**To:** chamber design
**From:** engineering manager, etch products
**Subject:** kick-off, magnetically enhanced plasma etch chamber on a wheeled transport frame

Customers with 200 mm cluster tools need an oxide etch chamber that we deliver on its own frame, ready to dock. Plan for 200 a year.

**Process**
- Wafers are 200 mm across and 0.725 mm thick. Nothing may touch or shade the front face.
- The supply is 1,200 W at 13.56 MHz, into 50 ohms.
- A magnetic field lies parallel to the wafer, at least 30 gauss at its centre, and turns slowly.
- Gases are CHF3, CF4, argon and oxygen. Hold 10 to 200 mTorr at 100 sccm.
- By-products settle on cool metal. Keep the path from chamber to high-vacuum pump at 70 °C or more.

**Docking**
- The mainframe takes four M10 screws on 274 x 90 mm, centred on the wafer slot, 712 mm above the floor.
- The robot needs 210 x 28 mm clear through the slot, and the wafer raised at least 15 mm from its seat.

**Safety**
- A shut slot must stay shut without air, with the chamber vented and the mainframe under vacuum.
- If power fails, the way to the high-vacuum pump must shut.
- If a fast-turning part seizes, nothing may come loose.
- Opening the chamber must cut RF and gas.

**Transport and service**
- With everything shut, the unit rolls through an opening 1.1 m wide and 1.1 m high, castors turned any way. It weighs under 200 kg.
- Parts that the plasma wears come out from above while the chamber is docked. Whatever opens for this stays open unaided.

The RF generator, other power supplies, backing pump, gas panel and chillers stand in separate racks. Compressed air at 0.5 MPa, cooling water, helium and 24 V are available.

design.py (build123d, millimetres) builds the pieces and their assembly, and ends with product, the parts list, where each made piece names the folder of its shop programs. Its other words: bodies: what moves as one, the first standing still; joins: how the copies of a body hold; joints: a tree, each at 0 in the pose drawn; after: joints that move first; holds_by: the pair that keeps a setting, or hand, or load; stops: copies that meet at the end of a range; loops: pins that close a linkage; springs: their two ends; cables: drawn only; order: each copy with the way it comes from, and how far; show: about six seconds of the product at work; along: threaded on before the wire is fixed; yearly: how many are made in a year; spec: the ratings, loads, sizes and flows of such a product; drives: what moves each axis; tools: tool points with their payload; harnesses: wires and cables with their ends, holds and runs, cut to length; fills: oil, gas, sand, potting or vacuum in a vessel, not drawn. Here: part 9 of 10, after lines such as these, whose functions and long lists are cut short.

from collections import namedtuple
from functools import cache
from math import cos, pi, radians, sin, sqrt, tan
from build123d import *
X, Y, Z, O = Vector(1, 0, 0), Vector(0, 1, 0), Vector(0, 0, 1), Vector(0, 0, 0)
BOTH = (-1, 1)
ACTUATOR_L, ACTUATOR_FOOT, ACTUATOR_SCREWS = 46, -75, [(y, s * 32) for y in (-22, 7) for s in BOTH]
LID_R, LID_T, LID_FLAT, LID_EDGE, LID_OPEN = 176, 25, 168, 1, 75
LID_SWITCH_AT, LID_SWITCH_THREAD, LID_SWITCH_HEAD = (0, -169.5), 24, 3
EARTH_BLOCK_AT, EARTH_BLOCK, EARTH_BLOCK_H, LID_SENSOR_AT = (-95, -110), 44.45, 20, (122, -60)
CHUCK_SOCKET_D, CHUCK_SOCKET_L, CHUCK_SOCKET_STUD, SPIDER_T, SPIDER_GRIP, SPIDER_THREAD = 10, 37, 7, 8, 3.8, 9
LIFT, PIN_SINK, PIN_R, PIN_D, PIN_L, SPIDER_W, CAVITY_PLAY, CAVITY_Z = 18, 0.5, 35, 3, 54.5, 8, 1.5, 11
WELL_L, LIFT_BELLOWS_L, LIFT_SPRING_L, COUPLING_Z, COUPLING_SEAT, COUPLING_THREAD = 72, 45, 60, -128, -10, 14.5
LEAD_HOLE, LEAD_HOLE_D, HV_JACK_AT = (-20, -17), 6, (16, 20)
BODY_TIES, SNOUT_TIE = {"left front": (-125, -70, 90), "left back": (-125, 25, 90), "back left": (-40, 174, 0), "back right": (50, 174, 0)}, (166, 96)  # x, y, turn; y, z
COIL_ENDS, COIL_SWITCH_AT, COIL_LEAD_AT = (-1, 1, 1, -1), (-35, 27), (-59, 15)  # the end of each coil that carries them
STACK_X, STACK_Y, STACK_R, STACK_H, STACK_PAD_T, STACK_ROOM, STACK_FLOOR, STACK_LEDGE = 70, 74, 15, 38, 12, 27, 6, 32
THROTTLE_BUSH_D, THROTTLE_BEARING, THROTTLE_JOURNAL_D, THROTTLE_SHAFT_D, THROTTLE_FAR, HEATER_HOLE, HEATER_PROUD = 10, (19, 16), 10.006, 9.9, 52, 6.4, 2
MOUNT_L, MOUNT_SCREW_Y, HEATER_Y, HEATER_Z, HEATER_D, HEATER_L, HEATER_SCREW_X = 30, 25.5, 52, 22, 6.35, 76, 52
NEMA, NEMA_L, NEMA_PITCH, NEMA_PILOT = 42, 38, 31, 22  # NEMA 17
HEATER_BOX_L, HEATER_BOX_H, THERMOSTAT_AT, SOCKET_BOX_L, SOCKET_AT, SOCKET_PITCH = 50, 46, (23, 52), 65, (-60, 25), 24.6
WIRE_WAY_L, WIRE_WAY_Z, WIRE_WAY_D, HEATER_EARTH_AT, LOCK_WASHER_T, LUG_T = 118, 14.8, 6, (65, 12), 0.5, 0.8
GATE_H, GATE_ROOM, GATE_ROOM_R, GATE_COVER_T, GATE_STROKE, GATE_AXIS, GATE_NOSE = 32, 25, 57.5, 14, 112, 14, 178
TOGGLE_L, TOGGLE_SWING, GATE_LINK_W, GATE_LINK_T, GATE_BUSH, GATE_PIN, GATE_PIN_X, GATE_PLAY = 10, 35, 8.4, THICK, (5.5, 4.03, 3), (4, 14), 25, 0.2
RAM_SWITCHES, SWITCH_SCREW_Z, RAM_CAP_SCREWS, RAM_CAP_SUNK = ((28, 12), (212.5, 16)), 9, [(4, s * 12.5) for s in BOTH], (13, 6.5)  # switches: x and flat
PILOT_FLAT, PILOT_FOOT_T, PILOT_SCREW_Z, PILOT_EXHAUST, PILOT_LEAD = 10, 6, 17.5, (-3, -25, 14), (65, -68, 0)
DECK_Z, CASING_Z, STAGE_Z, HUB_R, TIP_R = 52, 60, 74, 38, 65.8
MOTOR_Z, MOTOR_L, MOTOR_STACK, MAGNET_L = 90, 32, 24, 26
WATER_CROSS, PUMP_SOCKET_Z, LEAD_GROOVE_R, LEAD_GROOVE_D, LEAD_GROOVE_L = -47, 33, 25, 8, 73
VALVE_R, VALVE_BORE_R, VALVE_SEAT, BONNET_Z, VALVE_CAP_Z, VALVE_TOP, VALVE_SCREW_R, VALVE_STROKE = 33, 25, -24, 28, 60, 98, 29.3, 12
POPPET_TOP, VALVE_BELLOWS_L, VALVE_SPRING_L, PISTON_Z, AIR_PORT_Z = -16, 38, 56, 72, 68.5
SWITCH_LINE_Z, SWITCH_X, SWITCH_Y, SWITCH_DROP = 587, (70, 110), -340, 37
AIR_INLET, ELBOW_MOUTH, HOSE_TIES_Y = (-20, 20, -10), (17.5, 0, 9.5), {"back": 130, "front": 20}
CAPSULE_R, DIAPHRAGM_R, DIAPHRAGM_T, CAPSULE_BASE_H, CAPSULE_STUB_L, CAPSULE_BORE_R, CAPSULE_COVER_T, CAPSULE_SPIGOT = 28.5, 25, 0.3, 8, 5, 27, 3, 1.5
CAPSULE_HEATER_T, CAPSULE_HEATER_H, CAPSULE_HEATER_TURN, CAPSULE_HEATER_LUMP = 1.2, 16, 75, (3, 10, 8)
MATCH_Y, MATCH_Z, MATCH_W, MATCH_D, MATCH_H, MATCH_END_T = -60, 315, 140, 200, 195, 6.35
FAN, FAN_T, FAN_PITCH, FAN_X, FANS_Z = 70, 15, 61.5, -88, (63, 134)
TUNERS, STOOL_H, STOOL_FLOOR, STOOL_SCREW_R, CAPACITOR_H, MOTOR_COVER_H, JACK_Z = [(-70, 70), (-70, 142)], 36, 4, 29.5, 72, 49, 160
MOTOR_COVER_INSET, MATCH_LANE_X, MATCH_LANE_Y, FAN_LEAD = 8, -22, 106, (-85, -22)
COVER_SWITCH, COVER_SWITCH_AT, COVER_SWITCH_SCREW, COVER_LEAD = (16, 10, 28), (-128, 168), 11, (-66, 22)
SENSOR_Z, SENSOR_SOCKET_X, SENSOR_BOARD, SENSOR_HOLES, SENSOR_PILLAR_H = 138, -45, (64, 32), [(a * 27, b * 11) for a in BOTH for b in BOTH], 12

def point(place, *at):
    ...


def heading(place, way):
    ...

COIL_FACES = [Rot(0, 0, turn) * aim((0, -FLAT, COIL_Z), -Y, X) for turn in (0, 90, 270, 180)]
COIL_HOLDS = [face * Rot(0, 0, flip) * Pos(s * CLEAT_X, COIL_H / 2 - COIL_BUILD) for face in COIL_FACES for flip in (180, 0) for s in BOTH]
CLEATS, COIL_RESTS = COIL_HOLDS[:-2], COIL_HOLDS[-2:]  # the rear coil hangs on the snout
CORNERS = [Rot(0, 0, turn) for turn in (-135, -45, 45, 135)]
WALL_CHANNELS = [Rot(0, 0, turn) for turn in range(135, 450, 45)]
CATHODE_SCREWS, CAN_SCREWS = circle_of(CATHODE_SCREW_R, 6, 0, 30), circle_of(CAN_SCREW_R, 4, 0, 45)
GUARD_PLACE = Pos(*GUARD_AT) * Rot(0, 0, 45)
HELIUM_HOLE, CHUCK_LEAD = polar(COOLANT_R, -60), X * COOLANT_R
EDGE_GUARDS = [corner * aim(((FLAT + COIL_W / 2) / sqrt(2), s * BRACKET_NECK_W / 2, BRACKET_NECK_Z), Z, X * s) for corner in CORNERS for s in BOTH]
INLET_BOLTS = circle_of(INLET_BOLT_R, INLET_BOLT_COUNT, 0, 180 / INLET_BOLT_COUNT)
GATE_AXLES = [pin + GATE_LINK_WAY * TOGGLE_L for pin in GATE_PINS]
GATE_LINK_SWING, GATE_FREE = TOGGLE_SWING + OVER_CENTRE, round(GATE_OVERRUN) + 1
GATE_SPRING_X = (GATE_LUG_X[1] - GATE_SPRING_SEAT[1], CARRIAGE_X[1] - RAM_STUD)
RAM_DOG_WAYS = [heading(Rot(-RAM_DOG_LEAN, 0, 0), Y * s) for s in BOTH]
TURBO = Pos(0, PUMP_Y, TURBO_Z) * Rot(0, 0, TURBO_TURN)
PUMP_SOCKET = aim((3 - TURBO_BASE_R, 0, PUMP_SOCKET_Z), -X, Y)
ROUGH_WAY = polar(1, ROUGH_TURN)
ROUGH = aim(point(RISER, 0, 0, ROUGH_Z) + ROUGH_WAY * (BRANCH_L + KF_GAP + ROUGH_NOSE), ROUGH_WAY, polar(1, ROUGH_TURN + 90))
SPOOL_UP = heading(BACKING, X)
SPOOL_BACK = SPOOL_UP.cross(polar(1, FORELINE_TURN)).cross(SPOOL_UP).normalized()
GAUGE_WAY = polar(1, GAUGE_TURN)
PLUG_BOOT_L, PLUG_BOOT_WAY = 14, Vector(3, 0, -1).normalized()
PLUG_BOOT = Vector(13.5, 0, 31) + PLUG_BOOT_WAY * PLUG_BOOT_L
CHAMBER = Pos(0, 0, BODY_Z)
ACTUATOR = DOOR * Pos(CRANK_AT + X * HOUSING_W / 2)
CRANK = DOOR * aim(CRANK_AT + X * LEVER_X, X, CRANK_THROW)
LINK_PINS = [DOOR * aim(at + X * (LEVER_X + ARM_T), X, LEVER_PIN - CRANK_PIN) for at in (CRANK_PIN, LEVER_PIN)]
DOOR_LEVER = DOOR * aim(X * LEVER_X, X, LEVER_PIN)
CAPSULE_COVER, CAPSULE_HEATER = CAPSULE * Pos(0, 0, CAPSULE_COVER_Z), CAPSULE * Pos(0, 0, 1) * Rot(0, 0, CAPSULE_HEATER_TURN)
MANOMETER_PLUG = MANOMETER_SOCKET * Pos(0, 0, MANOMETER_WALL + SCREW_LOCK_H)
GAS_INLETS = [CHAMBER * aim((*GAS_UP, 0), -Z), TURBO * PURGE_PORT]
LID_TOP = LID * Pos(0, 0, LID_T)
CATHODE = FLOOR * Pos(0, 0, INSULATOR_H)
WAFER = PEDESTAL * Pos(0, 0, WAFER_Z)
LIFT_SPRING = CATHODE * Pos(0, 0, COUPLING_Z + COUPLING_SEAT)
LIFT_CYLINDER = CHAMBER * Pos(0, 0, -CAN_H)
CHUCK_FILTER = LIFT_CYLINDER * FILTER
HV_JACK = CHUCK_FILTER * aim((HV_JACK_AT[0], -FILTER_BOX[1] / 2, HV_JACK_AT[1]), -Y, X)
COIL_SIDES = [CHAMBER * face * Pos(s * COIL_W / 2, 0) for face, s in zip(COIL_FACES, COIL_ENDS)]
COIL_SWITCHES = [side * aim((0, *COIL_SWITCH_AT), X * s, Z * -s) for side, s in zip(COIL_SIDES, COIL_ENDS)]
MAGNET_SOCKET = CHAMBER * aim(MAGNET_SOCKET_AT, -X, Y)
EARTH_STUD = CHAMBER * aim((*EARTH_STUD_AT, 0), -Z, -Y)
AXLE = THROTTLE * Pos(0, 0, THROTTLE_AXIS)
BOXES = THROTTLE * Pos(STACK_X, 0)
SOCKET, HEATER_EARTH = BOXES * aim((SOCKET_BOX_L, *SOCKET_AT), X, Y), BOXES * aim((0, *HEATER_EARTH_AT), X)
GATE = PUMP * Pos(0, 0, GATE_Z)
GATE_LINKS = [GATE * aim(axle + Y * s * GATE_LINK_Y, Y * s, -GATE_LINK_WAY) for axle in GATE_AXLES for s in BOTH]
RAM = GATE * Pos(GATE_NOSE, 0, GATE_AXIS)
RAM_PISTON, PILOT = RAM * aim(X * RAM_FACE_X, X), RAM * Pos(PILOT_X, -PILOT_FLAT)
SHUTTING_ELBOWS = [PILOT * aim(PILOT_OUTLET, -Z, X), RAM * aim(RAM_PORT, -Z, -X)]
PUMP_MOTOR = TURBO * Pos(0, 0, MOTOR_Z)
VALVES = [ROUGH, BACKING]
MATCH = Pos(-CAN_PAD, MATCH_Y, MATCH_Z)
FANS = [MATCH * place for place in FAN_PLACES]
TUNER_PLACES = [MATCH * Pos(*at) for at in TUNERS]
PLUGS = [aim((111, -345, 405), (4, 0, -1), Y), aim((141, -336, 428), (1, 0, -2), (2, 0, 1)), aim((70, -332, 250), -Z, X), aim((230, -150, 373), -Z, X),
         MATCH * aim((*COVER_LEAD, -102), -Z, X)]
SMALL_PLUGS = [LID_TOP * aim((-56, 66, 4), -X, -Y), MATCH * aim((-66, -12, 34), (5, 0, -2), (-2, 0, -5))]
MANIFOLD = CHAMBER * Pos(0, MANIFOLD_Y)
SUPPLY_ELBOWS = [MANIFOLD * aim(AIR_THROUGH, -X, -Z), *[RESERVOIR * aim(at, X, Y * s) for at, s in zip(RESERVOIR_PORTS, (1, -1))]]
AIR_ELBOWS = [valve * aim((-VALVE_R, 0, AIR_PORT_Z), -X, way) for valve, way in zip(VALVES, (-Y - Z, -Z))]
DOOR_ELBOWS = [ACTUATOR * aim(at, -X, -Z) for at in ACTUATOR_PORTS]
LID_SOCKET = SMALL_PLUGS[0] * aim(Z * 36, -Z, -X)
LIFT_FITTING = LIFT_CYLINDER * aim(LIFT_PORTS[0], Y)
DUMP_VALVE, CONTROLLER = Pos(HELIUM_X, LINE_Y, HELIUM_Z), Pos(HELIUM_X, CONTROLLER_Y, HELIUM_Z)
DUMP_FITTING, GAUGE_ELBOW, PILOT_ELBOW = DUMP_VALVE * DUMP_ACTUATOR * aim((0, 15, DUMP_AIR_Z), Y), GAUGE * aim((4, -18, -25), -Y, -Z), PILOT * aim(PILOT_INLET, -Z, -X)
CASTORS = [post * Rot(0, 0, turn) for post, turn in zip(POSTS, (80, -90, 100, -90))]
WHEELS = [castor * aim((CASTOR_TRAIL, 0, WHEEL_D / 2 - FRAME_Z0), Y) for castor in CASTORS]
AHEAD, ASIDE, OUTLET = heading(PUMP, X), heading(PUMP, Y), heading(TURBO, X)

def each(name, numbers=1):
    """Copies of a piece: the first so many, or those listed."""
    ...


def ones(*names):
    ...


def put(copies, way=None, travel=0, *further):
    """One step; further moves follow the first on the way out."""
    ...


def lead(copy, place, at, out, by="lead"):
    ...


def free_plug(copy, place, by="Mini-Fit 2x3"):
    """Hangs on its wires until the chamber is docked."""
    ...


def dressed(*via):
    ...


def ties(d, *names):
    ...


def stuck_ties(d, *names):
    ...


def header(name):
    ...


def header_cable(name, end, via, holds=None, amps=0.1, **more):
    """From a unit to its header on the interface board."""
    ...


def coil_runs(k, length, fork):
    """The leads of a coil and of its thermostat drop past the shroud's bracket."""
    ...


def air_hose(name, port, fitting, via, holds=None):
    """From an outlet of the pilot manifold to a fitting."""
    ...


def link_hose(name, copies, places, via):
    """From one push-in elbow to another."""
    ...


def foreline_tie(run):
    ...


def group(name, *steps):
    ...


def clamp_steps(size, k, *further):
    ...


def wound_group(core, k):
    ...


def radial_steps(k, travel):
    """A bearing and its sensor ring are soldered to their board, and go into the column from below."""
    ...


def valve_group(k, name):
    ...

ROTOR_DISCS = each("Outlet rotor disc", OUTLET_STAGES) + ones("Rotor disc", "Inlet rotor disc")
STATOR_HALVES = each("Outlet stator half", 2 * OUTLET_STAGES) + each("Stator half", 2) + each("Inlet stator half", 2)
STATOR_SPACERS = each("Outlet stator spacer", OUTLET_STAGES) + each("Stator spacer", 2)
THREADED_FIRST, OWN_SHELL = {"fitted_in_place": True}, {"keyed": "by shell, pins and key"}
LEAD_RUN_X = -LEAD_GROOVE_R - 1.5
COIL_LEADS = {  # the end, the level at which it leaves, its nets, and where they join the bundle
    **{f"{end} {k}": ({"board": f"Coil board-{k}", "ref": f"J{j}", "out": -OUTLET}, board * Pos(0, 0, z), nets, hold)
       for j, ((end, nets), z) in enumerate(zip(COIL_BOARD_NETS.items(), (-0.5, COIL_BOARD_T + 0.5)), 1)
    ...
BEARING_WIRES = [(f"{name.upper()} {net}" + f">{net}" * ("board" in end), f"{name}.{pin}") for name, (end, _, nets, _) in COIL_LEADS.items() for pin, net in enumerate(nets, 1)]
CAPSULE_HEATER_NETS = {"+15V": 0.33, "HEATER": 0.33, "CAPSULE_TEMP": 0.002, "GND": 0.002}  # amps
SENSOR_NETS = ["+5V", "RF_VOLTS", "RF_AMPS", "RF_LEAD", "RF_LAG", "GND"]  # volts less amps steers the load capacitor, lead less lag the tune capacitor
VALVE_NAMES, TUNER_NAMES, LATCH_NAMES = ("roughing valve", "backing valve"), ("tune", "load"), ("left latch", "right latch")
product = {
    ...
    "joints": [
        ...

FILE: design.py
        {"name": "gate", "type": "slide", "on": "frame", "moves": "gate", "at": RAM.position, "axis": AHEAD, "range": [0, GATE_STROKE]},
        {"name": "gate link 1", "type": "hinge", "on": "gate", "moves": "gate link 1", "at": GATE_LINKS[0].position, "axis": ASIDE, "range": [0, GATE_LINK_SWING],
         "after": {"gate": GATE_FREE}},  # the spring swings the links as the carriage draws back, and the bumper swings them home as it runs on
        *[{"name": f"gate link {k}", "type": "hinge", "on": "gate", "moves": f"gate link {k}", "at": link.position, "axis": ASIDE} for k, link in enumerate(GATE_LINKS[1:], 2)],
        {"name": "gate plate", "type": "hinge", "on": "gate link 1", "moves": "gate plate", "at": point(GATE_LINKS[0], X * TOGGLE_L), "axis": ASIDE},
        *[{"name": f"gate axle {k}", "type": "hinge", "on": "gate", "moves": f"gate axle {k}", "at": point(GATE, axle), "axis": ASIDE} for k, axle in enumerate(GATE_AXLES, 1)],
        {"name": "pump rotor", "type": "hinge", "on": "frame", "moves": "pump rotor", "at": point(TURBO, 0, 0, DECK_Z), "axis": Z},  # it floats in its magnetic bearings
        *[{"name": name, "type": "slide", "on": "frame", "moves": name, "at": valve.position, "axis": heading(valve, Z), "range": [0, VALVE_STROKE]}
          for name, valve in zip(VALVE_NAMES, VALVES)],
        *[{"name": name, "type": "hinge", "on": "frame", "moves": name, "at": place.position, "axis": Z, "range": [-1800, 1800]} for name, place in zip(TUNER_NAMES, TUNER_PLACES)],
        *[{"name": f"fan {k}", "type": "hinge", "on": "frame", "moves": f"fan {k}", "at": fan.position, "axis": Y} for k, fan in enumerate(FANS, 1)],
        *[{"name": f"swivel {k}", "type": "hinge", "on": "frame", "moves": f"swivel {k}", "at": castor.position, "axis": Z} for k, castor in enumerate(CASTORS, 1)],
        *[{"name": f"wheel {k}", "type": "hinge", "on": f"swivel {k}", "moves": f"wheel {k}", "at": wheel.position, "axis": heading(wheel, Z)} for k, wheel in enumerate(WHEELS, 1)],
    ],
    "loops": [{"between": ["door link", "slit door"], "at": LINK_PINS[1].position, "axis": X},
              *[{"between": [f"gate link {k}", "gate plate"], "at": point(link, X * TOGGLE_L), "axis": ASIDE} for k, link in enumerate(GATE_LINKS[1:], 2)]],
    "stops": [
        {"joint": "lid", "at": 0, "between": ones("Lid", "Body")},
        {"joint": "lid", "at": LID_OPEN, "between": ones("Hinge leaf", "Hinge foot")},
        *[{"joint": name, "at": end, "between": [f"Lid latch-{k}", f"Latch pin-{k}"]} for k, name in enumerate(LATCH_NAMES, 1) for end in (0, 90)],
        {"joint": "lift", "at": 0, "between": ones("Lift spider", "Cathode base")},
        {"joint": "lift", "at": LIFT, "between": ones("Lift collar", "Cathode base")},
        {"joint": "gate", "at": 0, "between": ones("Gate piston", "Cylinder head")},
        {"joint": "gate", "at": GATE_STROKE, "between": ones("Gate piston", "Gate cylinder")},
        {"joint": "gate link 1", "at": GATE_LINK_SWING, "between": ones("Gate", "Gate carriage")},
        *[{"joint": name, "at": 0, "between": [f"Valve poppet-{k}", f"{name.capitalize()} body-1"]} for k, name in enumerate(VALVE_NAMES, 1)],
        *[{"joint": name, "at": VALVE_STROKE, "between": [f"Valve piston-{k}", f"Valve cap-{k}"]} for k, name in enumerate(VALVE_NAMES, 1)],
    ],
    # Each bellows is also welded to its collar or poppet; springs and bellows are drawn as sleeves
    "springs": [
        {"copy": "Lift spring-1", "from": ["lift", LIFT_SPRING.position], "to": ["frame", point(LIFT_SPRING, 0, 0, LIFT_SPRING_L)]},
        {"copy": "Lift bellows-1", "from": ["frame", point(CATHODE, 0, 0, 6 - WELL_L)], "to": ["lift", point(CATHODE, 0, 0, 6 - WELL_L + LIFT_BELLOWS_L)]},
        {"copy": "Gate spring-1", "from": ["gate plate", point(GATE, GATE_SPRING_X[0], 0, GATE_AXIS)], "to": ["gate", point(GATE, GATE_SPRING_X[1], 0, GATE_AXIS)]},
        *[{"copy": f"{piece}-{k}", "from": [name, point(valve, 0, 0, POPPET_TOP)], "to": ["frame", point(valve, 0, 0, POPPET_TOP + length)]}
          for k, (name, valve) in enumerate(zip(VALVE_NAMES, VALVES), 1) for piece, length in (("Valve spring", VALVE_SPRING_L), ("Valve bellows", VALVE_BELLOWS_L))],
    ],
    # Air drives are rated at 0.5 MPa and peak at 0.6.
    "drives": [
        {"joint": "door crank", "by": ones("Door actuator", "Door pinion"), "rated": 5, "peak": 6, "speed": 180, "brake": False},
        {"joint": "lift", "by": ones("Lift cylinder", "Lift piston"), "rated": 150, "peak": 185, "speed": 30, "brake": False},
        {"joint": "throttle", "by": ones("Stepper", "Stepper rotor"), "rated": 0.25, "peak": 0.4, "speed": 90, "brake": False},
        {"joint": "gate", "by": ones("Gate cylinder", "Gate piston"), "rated": 580, "peak": 700, "speed": 60, "brake": False},
        {"joint": "pump rotor", "by": ones("Pump motor stator", "Pump motor magnet"), "rated": 0.06, "peak": 0.1, "speed": 288000, "brake": False},
        *[{"joint": name, "by": [f"Valve cap-{k}", f"Valve piston-{k}"], "rated": 870, "peak": 1050, "speed": 40, "brake": False} for k, name in enumerate(VALVE_NAMES, 1)],
        *[{"joint": name, "by": [f"Stepper-{k}", f"Stepper rotor-{k}"], "rated": 0.25, "peak": 0.4, "speed": 720, "brake": False} for k, name in enumerate(TUNER_NAMES, 2)],
        *[{"joint": f"fan {k}", "by": [f"Fan frame-{k}", f"Fan rotor-{k}"], "rated": 0.003, "peak": 0.005, "speed": 21600, "brake": False} for k in (1, 2)],
    ],
    "fills": [{"in": "Capsule ring-1", "of": "vacuum", "litres": 0.004}],
    "tools": [{"on": "Lift spider-1", "at": WAFER.position, "payload_kg": 0.06}],
    # Supplies, all from racks that stand apart:
    #   RF generator 13.56 MHz, 1200 W: N jack, input strap, capacitors, inductor, strap, rod, cathode; the sensor board reports magnitude and phase by its own socket,
    #   and the cover's switch stands in the generator's interlock loop.
    #   Magnet driver, 2 x 12 A peak: magnet socket, coil harness, opposite coils in series; its earth goes to the earth stud.
    #   The 24 V coil of its output contactor is looped through pins 6 and 7 of that socket and the board's magnet relay, which the coil thermostats drop.
    #   Chuck supply 1000 V, 1 mA: SHV jack, filter board, chuck lead, socket, pin, electrode.
    #   Pump controller 48 V, 7 A: pump motor and magnetic bearings, by the pump cable, the pump leads and the coil boards.
    #   208 V, 1 A, from a two-pole 2 A breaker in the rack: the stack heaters, by the heater socket, the heater harness and the thermostat with its cut-out.
    #   24 V, 5 A: gate pilot and limit switches (gate harness), vacuum switches (switch leads), steppers (throttle cable, match harness), fans.
    #   Only the throttle's encoder is wired; the tuners count their steps from the capacitors' end stops.
    #   24 V, 1 A, at the interface board's D-sub: pilot manifold (valves cable), reed switches (door and lift cables), and the interlock relay
    #   by the coil thermostats (coil harness) and the lid's plunger switch, tilt switch and thermostat (lid cable, lid harness).
    #   The host wires the relay's contact and the vacuum switches in series, to RF, chuck supply and gas.
    #   15 V, 0.4 A: the manometer's board (manometer cable), and from it the capsule's heater and thermistor (capsule heater leads).
    #   15 V of both signs, 0.2 A: helium controller (interface board, helium cable).
    #   Air, 0.5 MPa: from the pilot manifold's valves by a hose each to slit door, lift, and the roughing, backing, gauge and dump valves.
    #   The gate's pilot has unswitched air, by the reservoir; its spring shuts the gate when the 24 V fail or the host's air switch drops them.
    "harnesses": [
        {"name": "Manometer cable",
         "ends": {"gauge": {"on": "Manometer socket-1", "drawn": "Manometer plug-1", "by": "D-sub 15", "at": point(MANOMETER_PLUG, PLUG_BOOT), "out": PLUG_BOOT_WAY},
                  "plug": free_plug("Inline plug-4", PLUGS[3])},
         "runs": [dressed("gauge", 644, [100, -286, 942], [122, -275, 895], [147, -252, 818], [186, -222, 725], [191, -210, 652], [180, -215, 595], [195, -185, 540], [228, -152, 430],
                          "plug")],
         "cables": [{"kind": "screened signal cable", "d": 4.5, "from": "gauge", "to": "plug", "amps": 0.4}]},
        {"name": "Capsule heater leads", "after": "@manometer board",
         "ends": {"heater": lead("Capsule heater-1", CAPSULE_HEATER, (CAPSULE_R + 3, 0, CAPSULE_HEATER_LUMP[2] / 2), Z), "board": {"board": "Manometer board-1", "ref": "J2", "out": -Z}},
         "runs": [["heater", 40, "board"]],
         "wires": [[net, f"heater.{k}", f"board.{k}", "AWG28 white PTFE", amps] for k, (net, amps) in enumerate(CAPSULE_HEATER_NETS.items(), 1)]},
        *[{"name": f"Switch lead {k}",
           "ends": {"switch": lead(f"Pressure switch cap-{k}", Pos(x, SWITCH_Y, SWITCH_LINE_Z - SWITCH_DROP), Z * -48, -Z),
                    "plug": free_plug(f"Inline plug-{k}", PLUGS[k - 1]) | {"keyed": "by label"}},
           "runs": [["switch", 125, *way, "plug"]],
           "wires": [[f"VACUUM {k}", "switch.1", "plug.1", "AWG22 black", 0.1], [f"VACUUM {k} RETURN", "switch.2", "plug.2", "AWG22 black", 0.1]]}
          for k, x, way in zip((1, 2), SWITCH_X, ([[70, -342, 450], [84, -345, 422]], [[102, -350, 472], [114, -352, 455], [124, -344, 470]]))],
        {"name": "Gate harness",
         "ends": {"pilot": lead("Pilot coil-1", PILOT, PILOT_LEAD, X),
                  **{end: lead(f"Limit switch-{k}", RAM, (x, flat + 44, 7.5), Y) for k, (end, (x, flat)) in enumerate(zip(("shut", "open"), RAM_SWITCHES), 1)},
                  "plug": free_plug("Inline plug-3", PLUGS[2])},
         "holds": {"first": {"at": (-50, -410, 405), "along": X}, "second": {"at": (42, -365, 405), "along": (1, 1, -1)}},
         "runs": [["pilot", 170, [-148, -432, 450], [-125, -425, 420], "first"], ["open", 195, [-36, -550, 480], [-58, -470, 430], "first"], ["first", 115, "second"],
                  ["shut", 110, [20, -385, 460], "second"], ["second", 180, [69, -340, 360], "plug"]],
         "wires": [[f"GATE {end.upper()} {pole}", f"{end}.{pole}", f"plug.{2 * k + pole}", "AWG24 black", 0.1] for k, end in enumerate(("pilot", "shut", "open")) for pole in (1, 2)]},
        {"name": "Throttle cable",
         "ends": {"motor": lead("Stepper-1", AXLE, (STACK_X + MOUNT_L + 30, NEMA / 2, -12), Y), "host": {"by": "open", "at": (40, -365, 205), "out": (2, 0, 1)}},
         "runs": [dressed("motor", 462, [45, -323, 512], [112, -312, 470], [128, -322, 390], [129, -356, 340], [131, -362, 288], [104, -365, 242], "host")],
         "cables": [{"kind": "screened motor cable", "d": 6, "from": "motor", "to": "host", "amps": 1.2}]},
        {"name": "Pump cable",
         "ends": {"pump": lead("Pump socket-1", TURBO * PUMP_SOCKET, Z * 38, Z), "host": {"by": "open", "at": (-170, -230, 85), "out": (1, 0, -2)}},
         "runs": [dressed("pump", 520, [-135, -74, 283], [-135, -74, 205], [-55, -135, 200], [-20, -195, 175], [-46, -220, 113], [-80, -230, 57], [-125, -230, 42], "host")],
         "cables": [{"kind": "screened pump cable", "d": 6, "from": "pump", "to": "host", "amps": 7}]},

        {"name": "Pump leads", "after": "Pump motor stator-1",
         "ends": {"socket": lead("Pump socket-1", TURBO * PUMP_SOCKET, Z * -3, -Z, "solder") | {"pitch": 0.6},
                  "motor": lead("Pump motor stator-1", PUMP_MOTOR, (-LEAD_GROOVE_R - 1, 1.5, -MOTOR_STACK / 2), -Z),
                  **{name: end for name, (end, *_) in COIL_LEADS.items()}},
         "holds": {name: {"at": point(TURBO, LEAD_RUN_X, 0, z), "along": Z} for name, z in (("column", MOTOR_Z + 10), ("deck", DECK_Z - 5), ("fork", PUMP_SOCKET_Z + 7))},
         "runs": [dressed(end, length, point(level, LEAD_RUN_X, 0, 0), hold) | ({"cover": "sleeve"} if end.startswith("axial") else {})
                  for (end, (_, level, _, hold)), length in zip(COIL_LEADS.items(), (16, 25, 14, 27, 30, 12))]
         + [dressed("column", 53, "deck"), dressed("motor", 31, "deck"), dressed("deck", 7, "fork"), dressed("fork", 41, point(TURBO, LEAD_RUN_X, 0, PUMP_SOCKET_Z), "socket")],
         "wires": [[f"PUMP {phase}", f"socket.{k}", f"motor.{k}", f"AWG20 {colour} PTFE", 5] for k, (phase, colour) in enumerate(zip("UVW", ("brown", "black", "grey")), 1)]
         + [[net, f"socket.{k}", pin, "AWG28 white PTFE", 0.5] for k, (net, pin) in enumerate(BEARING_WIRES, 4)]},
        {"name": "Lid harness", "after": "Small plug-1",
         "ends": {"tilt": lead("Lid interlock-1", LID_TOP * GUARD_PLACE, (-7, -13, 24), -Y), "heat": lead("Lid sensor-1", LID_TOP * Pos(*LID_SENSOR_AT), (0, 17, 8), Y),
                  "shut": lead("Lid switch-1", LID_TOP * Pos(*LID_SWITCH_AT), (0, 5, LID_SWITCH_HEAD / 2), Y), "plug": free_plug("Small plug-1", SMALL_PLUGS[0], "Mini-Fit 2")},
         "holds": ties(3, "fork") | {"tape": {"by": "tape", "on": "Lid-1", "at": point(LID_TOP, 20, -60, 1.5), "along": Y}},
         "runs": [["tilt", 125, point(LID_TOP, -55, 20, 14), point(LID_TOP, -30, 58, 6), "fork"], ["plug", 75, "fork"],
                  ["fork", 195, point(LID_TOP, 40, 65, 3), point(LID_TOP, 105, 20, 3), "heat"], ["fork", 150, point(LID_TOP, 25, 55, 3), "tape", 108, "shut"]],
         "wires": [[net, a, b, "AWG24 blue", 0.1] for net, a, b in (("COILS_OK", "plug.1", "tilt.1"), ("LID LEVEL", "tilt.2", "shut.1"), ("LID SHUT", "shut.2", "heat.1"), ("LID_OK", "heat.2", "plug.2"))]},
        header_cable("Lid", free_plug("Small socket-1", LID_SOCKET, "Mini-Fit 2"),
                     [150, point(LID_TOP, -112, 84, 5), point(LID_TOP, -70, 98, 5), "lid middle", 140, point(LID_TOP, 95, 80, 6), "lid edge", 185, point(LID_TOP, 122, 150, 0), "snout", 175,
                      [140, 160, 585]],
                     ties(3.5, "lid middle", "lid edge", "snout"), after="Small socket-1"),
        header_cable("Valves", lead("Pilot manifold-1", MANIFOLD, (41, 12, -11), X), [100]),
        header_cable("Door", lead("Door actuator-1", ACTUATOR, (-ACTUATOR_L / 2, -32, -50), -Y), [145]),
        header_cable("Lift", lead("Lift cylinder-1", LIFT_CYLINDER, (11, 18, -38), Y), [80, [35, 34, 400], "filter", 245, [80, 95, 440], [125, 140, 540]], stuck_ties(4, "filter")),
        {"name": "Coil harness", "after": each("Socket bracket screw")[0],
         "ends": {"socket": lead("Magnet socket-1", MAGNET_SOCKET, Z * -10, -Z, "solder") | OWN_SHELL,
                  "earth": lead("Earth stud-1", EARTH_STUD, Z * 5, X, "ring M5") | {"row": -Z},
                  "board": header("Coils"),
                  **{f"coil {k}": lead(f"Magnet coil-{k}", side, (2 * s, *COIL_LEAD_AT), -Y) for k, (side, s) in enumerate(zip(COIL_SIDES, COIL_ENDS), 1)},
                  **{f"heat {k}": lead(f"Coil thermostat-{k}", place, (0, -10, 2), -Y) for k, place in enumerate(COIL_SWITCHES, 1)}},
         "holds": ties(6, *BODY_TIES) | {name: {"at": point(CHAMBER, *at), "along": along} for name, at, along in
                                         (("front fork", (-140, -130, -11), Y), ("socket fork", (-100, 85, -14), Y), ("rear fork", (125, 165, -22), X))},
         "runs": [*coil_runs(1, 135, "front fork"), *coil_runs(3, 125, "front fork"), *coil_runs(2, 135, "rear fork"), *coil_runs(4, 105, "rear fork"), ["socket", 60, "socket fork"],
                  ["earth", 37, "socket fork"], ["board", 90, "rear fork"],
                  {"via": ["front fork", 65, "left front", 100, "left back", 70, "socket fork", 145, [-88, 170, 580], "back left", 95, "back right", 80, "rear fork"], "cover": "braid"}],
         "wires": [[f"{phase} {k}", a, b, f"AWG16 {colour} PTFE", 8.5] for phase, colour, chain in
                   (("SINE", "red", ("socket.1", "coil 1.1", "coil 1.2", "coil 4.2", "coil 4.1", "socket.2")),
                    ("COSINE", "black", ("socket.3", "coil 3.1", "coil 3.2", "coil 2.2", "coil 2.1", "socket.4")))
                   for k, (a, b) in enumerate(zip(chain[::2], chain[1::2]), 1)]
         + [["+24V", "board.1", "heat 4.1", "AWG22 blue", 0.1], ["COILS_OK", "heat 2.2", "board.2", "AWG22 blue", 0.1], ["PE", "socket.5", "earth.1", "AWG16 green-yellow PTFE"]]
         + [["MAGNET_ENABLE", "board.5", "socket.6", "AWG22 orange", 0.2], ["MAGNET_RETURN", "board.6", "socket.7", "AWG22 orange", 0.2]]
         + [[f"COIL {a} COOL", f"heat {a}.2", f"heat {b}.1", "AWG22 blue", 0.1] for a, b in ((4, 3), (3, 1), (1, 2))]},
        {"name": "Chuck lead", "after": each("Filter board screw")[0],
         "ends": {"pin": lead("Chuck socket-1", CATHODE, CHUCK_LEAD - Z * CHUCK_SOCKET_L, -Z, "solder") | {"after": "Cathode screw-1"},
                  "filter": {"board": "Filter board-1", "ref": "J2", "out": -Z}},
         "runs": [["pin", 285, [66, 0, 560], [55, 40, 520], *[point(CHUCK_FILTER, *LEAD_HOLE, z) for z in (-25, 0, 18)], "filter"]],
         "wires": [["CHUCK", "pin.1", "filter.1", "AWG22 white silicone 3000 V", 0.001]]},
        {"name": "Chuck jack lead", "after": "Chuck jack-1",
         "ends": {"jack": lead("Chuck jack-1", HV_JACK, Z * -4, -Z, "solder"), "filter": {"board": "Filter board-1", "ref": "J1", "out": -Z}},
         "runs": [["jack", 28, "filter"]], "wires": [["HV_IN", "jack.1", "filter.1", "AWG22 white silicone 3000 V", 0.001]]},
        {"name": "Sensor leads", "after": "Sensor socket-1",
         "ends": {"socket": lead("Sensor socket-1", MATCH, (SENSOR_SOCKET_X, MATCH_D - 10, JACK_Z), -Y, "solder"), "sensor": {"board": "Sensor board-1", "ref": "J1"}},
         "runs": [{"via": ["socket", 50, "sensor"], "cover": "twisted"}],
         "wires": [[net, f"socket.{pole}", f"sensor.{pole}", "AWG26 grey", 0.01] for pole, net in enumerate(SENSOR_NETS, 1)]},
        {"name": "Match harness", "after": "Fan screw-1",
         "ends": {"socket": lead("Match socket-1", MATCH, (MATCH_LANE_X, MATCH_D - 10, JACK_Z), -Y, "solder"),
                  "plug": free_plug("Small plug-2", SMALL_PLUGS[1], "Mini-Fit 2") | THREADED_FIRST,
                  "interlock": free_plug("Inline plug-5", PLUGS[4]) | THREADED_FIRST,
                  "cover": lead("Cover switch-1", MATCH, (COVER_SWITCH_AT[0], MATCH_D - MATCH_END_T - COVER_SWITCH[1], COVER_SWITCH_AT[1]), -Y),
                  **{name: lead(f"Stepper-{k}", place, (NEMA / 2, 0, -30), X, "JST PH 4") | {"row": Y, "keyed": "by label"} | THREADED_FIRST
                     for k, (name, place) in enumerate(zip(TUNER_NAMES, TUNER_PLACES), 2)},
                  **{f"fan {k}": lead(f"Fan frame-{k}", fan, (FAN / 2, 20, -MATCH_END_T - 11), X) for k, fan in enumerate(FANS, 1)}},
         "holds": {name: {"at": point(MATCH, MATCH_LANE_X, y, z), "along": Z}
                   for name, y, z in (("top", 140, 130), ("fans", 30, 60), ("above", MATCH_LANE_Y, 18), ("below", MATCH_LANE_Y, -14))}
         | stuck_ties(3, "tray"),
         "runs": [["socket", 65, "top"], ["top", 125, "above"], ["fan 1", 45, "fans"], ["fan 2", 115, "fans"], ["fans", 95, "above"], ["above", 33, "below"],
                  ["below", 55, "tune"], ["below", 55, "load"], ["cover", 150, point(MATCH, -70, 150, 175), "top"],
                  {"via": ["tray", 150, point(MATCH, -35, 32, -10), *[point(MATCH, *COVER_LEAD, z) for z in (12 - MOTOR_COVER_H, -12 - MOTOR_COVER_H)], "interlock"], "cover": "sleeve"},
                  {"via": ["below", 47, "tray", 210, *[point(MATCH, x, y, FAN_LEAD[1]) for x, y in ((-30, 38), (FAN_LEAD[0], 24), (FAN_LEAD[0], -6))], point(MATCH, -88, -14, 28), "plug"],
                   "cover": "sleeve"}],
         "wires": [[f"{name.upper()} {pole}", f"socket.{4 * k + pole}", f"{name}.{pole}", f"AWG24 {colour}", 1.2] for k, name in enumerate(TUNER_NAMES)
                   for pole, colour in enumerate(("black", "white", "red", "blue"), 1)]
         + [[f"MATCH COVER {pole}", f"interlock.{pole}", f"cover.{pole}", "AWG24 black PTFE", 0.1] for pole in (1, 2)]
         + [[net, f"plug.{pole}", f"fan {k}.{pole}", f"AWG26 {colour}", 0.1] for k in (1, 2) for pole, net, colour in ((1, "FANS 24V", "red"), (2, "FANS 0V", "black"))]},
        air_hose("Roughing valve hose", 0, ("Air elbow-1", AIR_ELBOWS[0], (13, 0, 17.5), X), [115, "back", 115, "front", 400, [-105, -200, 540], [-100, -300, 580], [-112, -365, 612]],
                 stuck_ties(4, *HOSE_TIES_Y)),
        link_hose("Reservoir hose", each("Push elbow", (8, 9)), SUPPLY_ELBOWS[:2], [100]),
        link_hose("Gate hose", each("Push elbow", (10, 5)), [SUPPLY_ELBOWS[2], PILOT_ELBOW], [380, [-108, -150, 505], [-102, -250, 462]]),
        air_hose("Gauge valve hose", 2, ("Push elbow-1", GAUGE_ELBOW, ELBOW_MOUTH, X),
                 [655, [0, 105, 515], [70, 75, 530], [94, -20, 560], [109, -100, 578], [112, -215, 577], [95, -246, 610], [60, -262, 665]]),
        air_hose("Dump valve hose", 4, ("Push fitting-1", DUMP_FITTING, Z * 16, Z), [470, [30, 115, 500], [120, 50, 510], [150, -120, 529]]),
        link_hose("Gate shutting hose", each("Push elbow", (6, 7)), SHUTTING_ELBOWS, [122]),
        header_cable("Helium", lead("Helium controller-1", CONTROLLER, (6, 105, 30), Y), [58], amps=0.2),
        {"name": "Heater harness", "after": each("Heater set screw", 2)[1],
         "ends": {"socket": lead("Heater socket-1", SOCKET, Z * -10, -Z, "solder") | OWN_SHELL,
                  "thermostat": lead("Thermostat-1", BOXES, (*THERMOSTAT_AT, HEATER_BOX_H - 5.5), -Z),
                  "earth": lead(each("Heater earth screw")[0], BOXES, (LOCK_WASHER_T, *HEATER_EARTH_AT), Z, "ring M4") | {"row": AHEAD},
                  **{f"heater {k}": lead(f"Stack heater-{k}", BOXES, (HEATER_PROUD, s * HEATER_Y, HEATER_Z), X, "weld") for k, s in enumerate(BOTH, 1)}},
         "holds": {name: {"at": point(BOXES, *at), "along": AHEAD} for name, at in (("left", (18, -58, 20)), ("right", (16, 56, 15)))},
         "runs": [["socket", 38, "left"], ["heater 1", 20, "left"], dressed("left", 149, *[point(BOXES, -WIRE_WAY_D / 2, y, WIRE_WAY_Z) for y in (-56, 55)], "right"),
                  ["heater 2", 20, "right"], ["thermostat", 30, "right"], ["earth", 28, "right"]],
         "wires": [["L1", "socket.1", "thermostat.1", "AWG22 brown PTFE", 1], ["PE", "socket.3", "earth.1", "AWG20 green-yellow PTFE"]]
         + [wire for k in (1, 2) for wire in (["HEAT", "thermostat.2", f"heater {k}.1", "AWG22 red PTFE", 0.5], ["L2", "socket.2", f"heater {k}.2", "AWG22 black PTFE", 0.5])]},
        air_hose("Lift hose", 3, ("Lift restrictor-1", LIFT_FITTING, Z * 16, Z), [220, [-3, 115, 440]]),
        air_hose("Backing valve hose", 5, ("Air elbow-2", AIR_ELBOWS[1], (13, 0, 17.5), X),
                 [390, [50, 125, 440], [200, 110, 345], "back", 185, "front", 305, [165, -205, 300], [135, -265, 235]],
                 {"back": foreline_tie(270), "front": foreline_tie(90)}),
        air_hose("Door opening hose", 6, ("Push elbow-2", DOOR_ELBOWS[0], ELBOW_MOUTH, X), [210, [55, 180, 480]]),
        air_hose("Door closing hose", 7, ("Push elbow-3", DOOR_ELBOWS[1], ELBOW_MOUTH, X), [265, [60, 160, 480], [90, 262, 495], "actuator", 67], stuck_ties(4, "actuator")),
    ],
    "order": [
        # frame
        put("Post-1"), put(each("Cross rail", 2), X, 30), put("Post-3", X, 30), put(each("Upright", 2), Y, 60), put(each("Side rail", 4), -Y, 30), put(each("Post", (2, 4)), -Y, 30),
        put(each("Post foot", 4), -Z, 30), put(each("Post cap", 4), Z, 30), put(ones("Mount plate", "Foreline stay"), -Y, 30),
        *[put([f"Castor {part}-{k}" for part in ("stem", "fork", "wheel")], -Z, 30) for k in range(1, 5)],
        # body with coils and slit valve
        group("door shaft", put("Door shaft-1"), put("Door shaft seal-1", -X, 35), put("Door shaft seal-2", X, 50)),
        group("door", put("Slit door-1"), put("Door seal-1", -Y, 10)),
        group("slit valve", put("Slit housing-1"), put("@door shaft", X, 320), put("@door", Z, 5.1, Y * 60), put(each("Door screw", 6), Y, 50), put("Door bush-1", -X, 25),
              put("Door bush-2", X, 40),
              put("Large washer-1", -X, 10), put(each("Shaft end screw"), -X, 20), put("Facet seal-1", Y, 10)),
        group("door drive", put("Actuator plate-1"), put("Toggle bush-1", -X, 10), put(ones("Door actuator", "Door pinion"), -X, 30), put(each("Actuator screw", 4), X, 25)),
        group("crank", put("Door crank-1"), put("Door link-1", Z, 25), put("Door lever-1", -Y, 30), put(ones("Crank pin", "Eccentric pin", "Crank journal"), X, 30),
              put(each("Eccentric set screw", 2), heading(DOOR_LEVER, X), 10)),
        group("toggle plate", put("Toggle plate-1"), put(each("Toggle bush", (2, 3)), -X, 10)),
        *[group(f"bracket {k}", put(f"Shroud bracket-{k}"), put(each("Panel nut", (k, k + 4)), heading(corner, -X), 10), put(f"Panel nut-{k + 8}", -Z, 10),
                *[put(f"Edge guard-{n}", heading(EDGE_GUARDS[n - 1], Y), 10) for n in (2 * k - 1, 2 * k)])
          for k, corner in enumerate(CORNERS, 1)],
        group("body", put("Body-1"), put(each("Latch pin", 2), Z, 15), put("Gas inlet-1", -Z, 20), put("Face seal gasket-1", -Z, 10), put("Gas inlet cap-1", -Z, 20),
              *[put(f"Channel plug-{k}", heading(side, Y), 25) for k, side in enumerate(WALL_CHANNELS, 1)], put(each("Quick coupling", 2) + each("Tie mount", 4), -Z, 20),
              put("Tie mount-5", X, 15),
              *[step for k, face in enumerate(COIL_FACES) for cleats in [range(4 * k + 1, min(4 * k + 4, len(CLEATS)) + 1)]
                for step in (put(f"Magnet coil-{k + 1}", heading(face, Z), 60), put(each("Cleat pad", cleats), heading(face, Z), 20), put(each("Coil cleat", cleats), heading(face, Z), 50),
                             put(each("Cleat screw", cleats), heading(face, Z), 60))],
              put(each("Cleat pad", len(COIL_HOLDS))[len(CLEATS):], Y, 20), put(each("Coil rest", 2), Y, 60), put(each("Coil rest screw", 2), Z, 60),
              *[step for k, corner in enumerate(CORNERS, 1) for step in (put(f"Hoist ring-{k}", heading(corner, X), 20, Z * 120), put(f"@bracket {k}", heading(corner, X), 100),
                  put(each("Bracket screw", (2 * k - 1, 2 * k)), heading(corner, X), 100))],
              *[put(f"Coil thermostat-{k}", heading(place, Z), 5, Z * 160) for k, place in enumerate(COIL_SWITCHES, 1)],
              put(["Slit seal-1", *each("Dowel", 2)], Y, 15), put("@slit valve", Y, 30), put(each("Housing screw", 6), Y, 95)),
        put("@body", -Y, 850), put(each("Mount screw", 4), Y, 90),
        # cathode and lift
        group("lift", put("Lift shaft-1"), put("Lift collar-1", Z, 50), put("Lift bellows-1", -Z, 120), put("Lift guide-1", -Z, 80), put("Lift well-1", Z, 100), put("Bush-1", -Z, 80),
              put("Bush-2", -Z, 70),
              put("Lift spring-1", -Z, 70), put("Lift coupling-1", -Z, 20)),
        group("electrode", put("Chuck electrode-1"), put("Chuck pin-1", -Z, 5)),
        group("pedestal", put("Pedestal-1"), put("Pin sleeve-1", Z, 100), put("Chuck film-1", Z, 10), put("@electrode", Z, 110), put(ones("Chuck rim", "Chuck inlay"), Z, 10),
              put("Chuck-1", Z, 10)),
        group("cathode base", put("Cathode base-1"), put("Channel cover-1", Z, 10)),
        group("cathode", put("@cathode base"), put(each("Dowel", (3, 4)), Z, 15), put(["Well seal-1", "Insulator seal-2", "Chuck socket-1"], -Z, 10), put("@lift", -Z, 30), put(each("Well screw", 4), -Z, 20),
              put("Lift spider-1", Z, 40), put(each("Lift pin", 4) + ["Spider screw-1"], Z, 40), put(["Pedestal seal-1", "Gauge seal-2"], Z, 40)),
        put("Insulator seal-1", Z, 200), put("Insulator-1", Z, 200), put("@cathode", Z, 350), put(each("Screw insulator", 6), -Z, 50), put(each("Cathode washer", 6), -Z, 20),
        put(each("Disc spring", 6), -Z, 20), put(each("Cathode screw", 6), -Z, 65), put(each("Screw cap", 6), -Z, 15), put("@pedestal", Z, 200), put(each("Pedestal screw", 8), Z, 120),
        *[group(f"feed tube {k}", put(f"Feed tube-{k}"), put(f"Feed seal-{k}", Z, 10), put(f"Feed seal-{k + 3}", -Z, 10), *[put("Helium capillary-1", Z, 65)] * (k == 3)) for k in (1, 2, 3)],
        put("RF rod-1", -Z, 60), *[put(f"@feed tube {k}", -Z, 60) for k in (1, 2, 3)],
        group("bottom housing", put("Bottom housing-1"), put("Housing RF gasket-1", Z, 10)), put("@bottom housing", -Z, 170), *[put(each("Can screw", [k]), -Z, 25, at / 2) for k, at in enumerate(CAN_SCREWS, 1)],
        # process kit and window
        group("liner", put("Lower liner-1"), put("Liner pin-1", Z, 10)),
        put("Cathode sleeve-1", Z, 190), put(each("Liner post", 4), Z, 190), put("@liner", Z, 210), put(each("Liner screw", 4) + ["Cathode liner-1"], Z, 210), put("Edge ring-1", Z, 130),
        put("Upper liner-1", Z, 150), put("Wafer-1", Z, 120),
        put(ones("Window seal", "Gauge seal"), -Y, 60), put("Window-1", -Y, 60), put("Window clamp-1", -Y, 60), put(each("Window screw", 2), -Y, 60), put("Fibre port-1", -Y, 30),
        # lid
        group("nozzle", put("Gas nozzle-1"), put("Shaft seal-2", -Z, 10)), put(ones("Lid seal", "Nozzle spring"), Z, 70), put("@nozzle", Z, 60),
        group("feed", put("Feed block-1"), put("Feed plug-1", X, 15), *[put(each(piece, [k]), Y * s, 25) for k, s in enumerate(BOTH, 1) for piece in ("Feed cheek", "Cheek screw")],
              put("Feed post-1", Z, 25)),
        group("interlock", put("Switch guard-1"), put("Lid interlock-1", heading(GUARD_PLACE, -Y), 40), put(each("Interlock screw", 2), Z, 15)),
        group("lid", put("Lid-1"), put(ones("Gas plate", "RF gasket", "Gas seal"), -Z, 10), put(each("Gas plate screw", 8), -Z, 20), put(each("Gas seal", (2, 3)), Z, 10), put("@feed", Z, 10),
              put(each("Feed block screw", 2), Z, 40),
              put("@interlock", Z, 50), put(each("Guard screw", 2), Z, 65), put(ones("Earth block", "Lid sensor") + each("Tie mount", (6, 7, 8)), Z, 20), put(ones("Earth block screw", "Lid switch"), Z, 40)),
        put("@lid", Z, 70), put(each("Wave washer", 4), Z, 60), *[put([f"Hinge foot-{k}", f"Hinge leaf-{k}"], Z, 60) for k in (1, 2)],
        put(each("Hinge foot screw", 4) + each("Hinge leaf screw", 4), Z, 60),
        put(each("Lid latch", 2), Z, 60), put(each("Wave washer", (5, 6)), Z, 60), put(each("Latch screw", 2), Z, 60),
        # interface board, magnet socket and earth
        put(each("Board pillar", 4) + ["Earth stud-1"], -Z, 20), put("Interface board-1", -Z, 20), put(each("Cover pillar", 4), -Z, 20),
        group("magnet socket", put("Socket bracket-1"), put("Magnet socket-1", -X, 20), put(each("Cover screw", range(7, 11)), -X, 20)), put("@magnet socket", -Z, 20),
        put(each("Socket bracket screw", 2), -Z, 50),
        put("Earth lock washer-1", -Z, 20), put("Earth nut-1", -Z, 20), put("Small plug-1", Z, 40), put("Small socket-1", -X, 15), put("Interface cover-1", -Z, 40),
        put(each("Cover screw", range(3, 7)), -Z, 15),
        # shroud, door drive and gauge line
        group("shroud front", put("Shroud front-1"), put(each("Grommet", 4), -Y, 10)), group("front panel", put("Front panel-1"), put(each("Panel stud", 4), Y, 10)),
        put("@shroud front", -Y, 380), put("Shroud back-1", Z, 240), *[put(each("Wall screw", (2 * k - 1, 2 * k)), heading(corner, X), 15) for k, corner in enumerate(CORNERS, 1)],
        put("Shroud rim-1", Z, 120), put("Shroud cap-1", Z, 20), put(each("Rim screw", 2) + each("Cap screw", 2), Z, 20),
        put("@door drive", X, 70), put(each("Plate screw"), X, 25),
        put("Pinion key-1", heading(CRANK, X), 5, X * 30), put("@crank", X, 40), put(each("Crank set screw"), heading(CRANK, -X), 10, X * 40),
        put("Lever pin-1", Y, 40), put(each("Toggle spacer", 2), X, 10), put("@toggle plate", X, 15), put(each("Toggle screw", 2), X, 55),
        put("Toggle guard-1", X, 45), put(each("Toggle guard screw", 2), X, 15),
        group("gauge line", put("Gauge tube-1"), put("Gauge flange-1", Y, 10), put("Gauge gland-1", -GAUGE_WAY, 10)),
        put("@gauge line", -Y, 70), put(each("Gauge screw", 2), -Y, 45, Z * -16, Y * -60), put("@front panel", -Y, 9, Z * 35, X * 25, Y * -60),
        # RF match
        group("ground strap", put("Ground strap-1"), put("Panel nut-13", -Y, 10)),
        group("motor cover", put("Motor cover-1"), *[put(each("Panel nut", (k, k + 2)), -Z, 10, Y * s * 40, Z * 40) for k, s in zip((15, 14), BOTH)]),
        group("tune capacitor", put(ones("Capacitor", "Capacitor spindle")), put("Inductor foot-1", Z, 10), put("Terminal screw-1", Z, 20)),
        group("match", put("Match chassis-1"), put(each("Panel nut", (18, 19)), -Z, 10), put("Air reservoir-1", Z, 10), put(each("Reservoir screw", 2), Z, 70),
              put(each("Push elbow", (9, 10)), X, 15), put(ones("Match front", "Match back"), -X, 150), put(each("Chassis screw", 4), -Z, 15), put(each("Chassis screw", range(5, 9)), Z, 15),
              *[put([f"Stepper-{k}", f"Stepper rotor-{k}"], -Z, 30) for k in (2, 3)], put(each("Capacitor stool", 2), Z, 25, X * -120), put(each("Motor screw", range(5, 13)), Z, 50),
              put(each("Shaft coupling", (2, 3)), Z, 45),
              put("@tune capacitor", Z, 30, X * -120), put(["Capacitor-2", "Capacitor spindle-2"], Z, 30, X * -120), put("@ground strap", -X, 90),
              put(each("Capacitor screw", 4), Z, 100, X * -130), put("Foot screw-2", Z, 80),
              put(each("Ground screw"), Y, 20), put("Input strap-1", -X, 90), put(["Foot screw-1", "Terminal screw-2"], Z, 20),
              put(each("Sensor pillar", 4), -Y, 15), put("Sensor board-1", -Y, 5, X * -110), put(each("Cover screw", range(14, 18)), -Y, 15),
              put("Inductor-1", Z, 10, X * -120), put("Output terminal-1", Y, 22, Z * 14, X * -130), put("Cover switch-1", -X, 30), put(each("Cover switch screw", 2), Y, 20),
              put(ones("RF jack", "Match socket", "Sensor socket"), Y, 25), put(["Grommet-5", "Tie base-5"], -Z, 15),
              *[put([f"Fan frame-{k}", f"Fan rotor-{k}"], -X, 100) for k in (1, 2)], put(each("Fan guard", 2), -Y, 10), put(each("Fan screw", 8), -Y, 25),
              put("@motor cover", -Z, 50), put(each("Motor cover screw", (3, 4)), Z, 15, X * -130), put(each("Motor cover screw", 2), Z, 15, X * -40), put("Grommet-6", -Y, 15),
              put("Grommet-7", -Z, 15)),
        put("RF strap-1", -X, 60), put(each("Strap screw"), -Z, 50),
        put("@match", -X, 60), put(each("Match screw", 4), -X, 12, Y * 70), put(each("Output screw", 2), Z, 12, X * -130),
        put("Match cover-1", -X, 20), put(each("Chassis screw", range(9, 13)), -X, 15),
        # floor of the housing, chuck filter and lift cylinder
        put("Housing floor-1", -Z, 40), put(each("Floor screw", 4), -Z, 25), put(each("Feed nut", 3), -Z, 25),
        put(each("Quick coupling", (3, 4)) + ["Gas inlet-3"], -Z, 25), put(each("Board spacer", 3), -Z, 10), put("Filter board-1", -Z, 20), put(each("Filter board screw", 3), -Z, 20),
        put("Filter box-1", -Z, 35), put(each("Filter box screw", 2), -Z, 40), put("Chuck jack-1", Y, 15), put("Filter lid-1", -Z, 10), put(each("Cover screw", 2), -Z, 15),
        put(ones("Lift cylinder", "Lift piston"), -Z, 55), put(each("Lift cylinder screw", 4), -Z, 70),
        # stack, throttle and gate
        group("stack", put("Pump stack-1"), put("Port seal-1", Z, 10)), put("@stack", -Z, 60), put(each("Stack screw", 4), -Z, 60),
        group("throttle shaft", put("Throttle shaft-1"), put("Shaft seal-1", AHEAD, 40), put(ones("Throttle bearing outer", "Throttle bearing inner"), AHEAD, 25)),
        group("throttle drive", put("Motor mount-1"), put(ones("Stepper", "Stepper rotor"), AHEAD, 25), put(each("Motor screw", 4), -AHEAD, 40)),
        group("throttle", put("Throttle body-1"), put("Throttle bush-1", AHEAD, 30, Z * 40), put("@throttle shaft", AHEAD, 130), put("Throttle disc-1", Z, 40),
              put(each("Disc screw", 2), Z, 40),
              put(each("Stack heater", 2), AHEAD, 90), *[put(each("Heater set screw", [k]), ASIDE * s, 25) for k, s in enumerate(BOTH, 1)],
              put("Heater earth lock washer-1", AHEAD, 10), put(each("Heater earth screw"), AHEAD, 15),
              put("Shaft coupling-1", AHEAD, 20), put("@throttle drive", AHEAD, 40), put(each("Motor mount screw", 2), AHEAD, 80),
              put(ones("Heater box", "Socket box"), AHEAD, 80), put(each("Box screw", 4), AHEAD, 80), put("Heater box pad-1", Z, 20), put(["Thermostat-1", "Cover screw-18"], Z, 20),
              put("Heater socket-1", AHEAD, 20), put(each("Socket screw", 4), AHEAD, 20), put("Throttle seal-1", -Z, 10), put("Throttle seal-2", Z, 10)),
        group("cylinder head", put("Cylinder head-1"), *[put(f"{piece}-{k}", AHEAD * s, 20) for k, s in enumerate(BOTH, 1) for piece in ("Rod seal", "Rod bush")],
              put("Cylinder head seal-1", -AHEAD, 10), put("Cylinder seal-1", AHEAD, 10), put("Pilot seal-1", -ASIDE, 20)),
        group("gate piston", put("Gate piston-1"), put("Gate piston seal-1", AHEAD, 15), put("Piston magnet-1", AHEAD, 10)),
        *[group(f"link {k}", put(f"Gate link-{k}"), put(each("Gate bush", (2 * k - 1, 2 * k)), ASIDE, 10)) for k in range(1, 5)],
        group("carriage", put("Gate carriage-1"), *[put(each("Gate bush", (k, k + 2)), ASIDE * s, 10) for k, s in enumerate(BOTH, 9)]),
        group("gate", put("Gate-1"), put("Gate seal-1", -Z, 10), put("Gate bumper-1", -AHEAD, 10), put("@carriage", Z, 20), put(each("Gate axle", 2), ASIDE, 90),
              *[put(piece.format(k), ASIDE * s, 25) for piece in ("Gate pin-{}", "@link {}", "Gate roller-{}") for k, s in enumerate(2 * BOTH, 1)], put("Gate spring-1", AHEAD, 45)),
        group("gate valve", put("Gate body-1"), put("@gate", -Z, 30), put("Gate rod-1", AHEAD, 140), put("@cylinder head", AHEAD, 80),
              *[put(each("Cylinder head screw", pair), AHEAD, 13, ASIDE * s * 15) for pair, s in zip(((1, 2), (3, 4)), BOTH)], put("@gate piston", AHEAD, 15),
              put("Gate cylinder-1", AHEAD, 35), *[put(f"Cylinder set screw-{k}", heading(RAM, out), 10) for k, out in enumerate(RAM_DOG_WAYS, 1)],
              put("Cylinder cap-1", AHEAD, 10), put(each("Cylinder cap screw", 2), AHEAD, 35), put(each("Limit switch", 2), ASIDE, 20), put(each("Limit switch screw", 4), ASIDE, 55),
              put(ones("Pilot valve", "Pilot coil"), -ASIDE, 20), put(each("Pilot screw", 2), -ASIDE, 55), put("Silencer-1", Z, 25), put(each("Push elbow", (6, 7)), -Z, 15)),
        group("gate cover", put("Gate cover-1"), put("Gate cover seal-1", Z, 20)),
        put("@throttle", -Z, 120), put("@gate valve", -Z, 70), put("@gate cover", -Z, 50), put(each("Gate cover screw", 4), -Z, 30), put(each("Tie bolt", 4), -Z, 125),
        # turbopump
        group("pump shaft", put("Pump shaft-1"), put("Journal-1", -Z, 80), put("Pump motor magnet-1", Z, 80), put("Journal-2", Z, 45)),
        group("motor column", put("Motor column-1"), put("Touchdown bearing-2", -Z, 90), *radial_steps(2, 85), put("Pump motor stator-1", -Z, 65), *radial_steps(1, 30),
              put("@pump shaft", -Z, 100)),
        group("rotor", put("Rotor hub-1"), *[put(disc, Z, 85) for disc in ROTOR_DISCS]),
        group("pump cover", put("Pump cover-1"), put(ones("Touchdown bearing", "Pump cover seal"), Z, 15)),
        group("casing", put("Pump casing-1"), put("Inlet flange-1", Z, 15)),
        group("turbopump", put("Pump base-1"), put("Exhaust flange-1", OUTLET, 25), put("Channel plug-8", -X, 25),
              put("@motor column", Z, 80), put(each("Column screw", 4), Z, 100),
              wound_group("Axial bearing", 2), put("@Axial bearing 2", -Z, 50), put(ones("Thrust disc", "Thrust spacer"), -Z, 35),
              wound_group("Axial bearing", 1), put("@Axial bearing 1", -Z, 30),
              *[put(copy, heading(GAS_INLETS[1], Z), 20) for copy in ("Gas inlet-2", "Face seal gasket-5", "Gas inlet cap-2")],
              put("Socket seal-1", -OUTLET, 15), put("Pump socket-1", -OUTLET, 20), put(each("Socket screw", range(5, 9)), -OUTLET, 50),
              put("@pump cover", -Z, 15), put(each("Pump cover screw", 4), -Z, 20), put("@rotor", Z, 90), put(each("Rotor screw"), Z, 25), put("Casing seal-1", Z, 100),
              *[step for near, far, spacer in zip(STATOR_HALVES[::2], STATOR_HALVES[1::2], STATOR_SPACERS)
                for step in (put(near, heading(TURBO, Y), 85), put(far, heading(TURBO, -Y), 85), put(spacer, Z, 85))],
              put("@casing", Z, 105), put(each("Casing screw", 6), -Z, 25), put("Inlet ring-1", Z, 10), put("Inlet seal-1", Z, 10),
              *[put([f"Water fitting-{k}", f"Hose collar-{k}"], -Y, 30) for k in (1, 2)]),
        put("@turbopump", -Z, 30),
        *[put(f"Inlet bolt-{k}", -Z, 22, ASIDE * (60 if at.Y > 0 else -60)) for k, at in enumerate(INLET_BOLTS, 1)],
        # roughing line and helium
        group("riser", put("Riser foot-1"), put("Riser tube-1", Z, 15), put("Weld flange-1", Z, 15), put("Riser branch-1", ROUGH_WAY, 15), put(ones("Switch feed tube", "Dump tube"), X, 15),
              put(each("Weld elbow", (1, 3)), X, 10), put("Line union-1", -Y, 10), put("Weld tribow-1", -Y, 10), put("Switch link tube-1", X, 10), put("Weld elbow-2", X, 10),
              put(each("Switch gland", 2) + ["Helium tube-1"], -Z, 10), put("Dump valve-1", -Z, 10), put("Dump link tube-1", Y, 10), put("Line gland-3", Y, 10),
              put("Face seal gasket-8", Y, 20), put("Riser seal-1", -AHEAD, 10),
              put("KF25 ring-1", Z, 10), put("KF25 blank-1", Z, 10), *clamp_steps(25, 1)),
        put("@riser", AHEAD, 5, Y * -20), put(each("Riser screw", 2), AHEAD, 70), put("Heat sink-1", AHEAD, 15),
        put(each("Face seal gasket", (3, 4)), -Z, 10), *[put([f"Pressure switch-{k}", f"Pressure switch cap-{k}"], -Z, 20) for k in (1, 2)],

        group("helium", put("Helium controller-1"), put("Helium bracket-1", X, 10), put(each("Helium screw", 2), X, 20), put("Gas inlet-4", -Z, 15)),
        put("@helium", Y, 13.5, X * 60),
        put(each("Helium screw", (3, 4)), -Z, 20),
        group("helium pipe", put("Helium feed pipe-1"), put(each("Line gland", 2), Z, 10), put(each("Face seal gasket", (6, 7)), Z, 20)), put("@helium pipe", -Z, 20),
        *valve_group(1, "Roughing valve"), put("KF40 ring-1", ROUGH_WAY, 15), put("@Roughing valve", ROUGH_WAY, 30), *clamp_steps(40, 1, heading(ROUGH, X) * 40, ROUGH_WAY * 15, Z * 60),
        *valve_group(2, "Backing valve"), put("KF40 ring-2", OUTLET, 15), put("@Backing valve", OUTLET, 30), *clamp_steps(40, 2),
        group("foreline", put("Foreline spool-1"), put("Weld flange-3", SPOOL_UP, 15), put("Foreline-1", SPOOL_BACK, 20), put("Weld flange-2", X, 15)), put("KF40 ring-3", SPOOL_UP, 15),
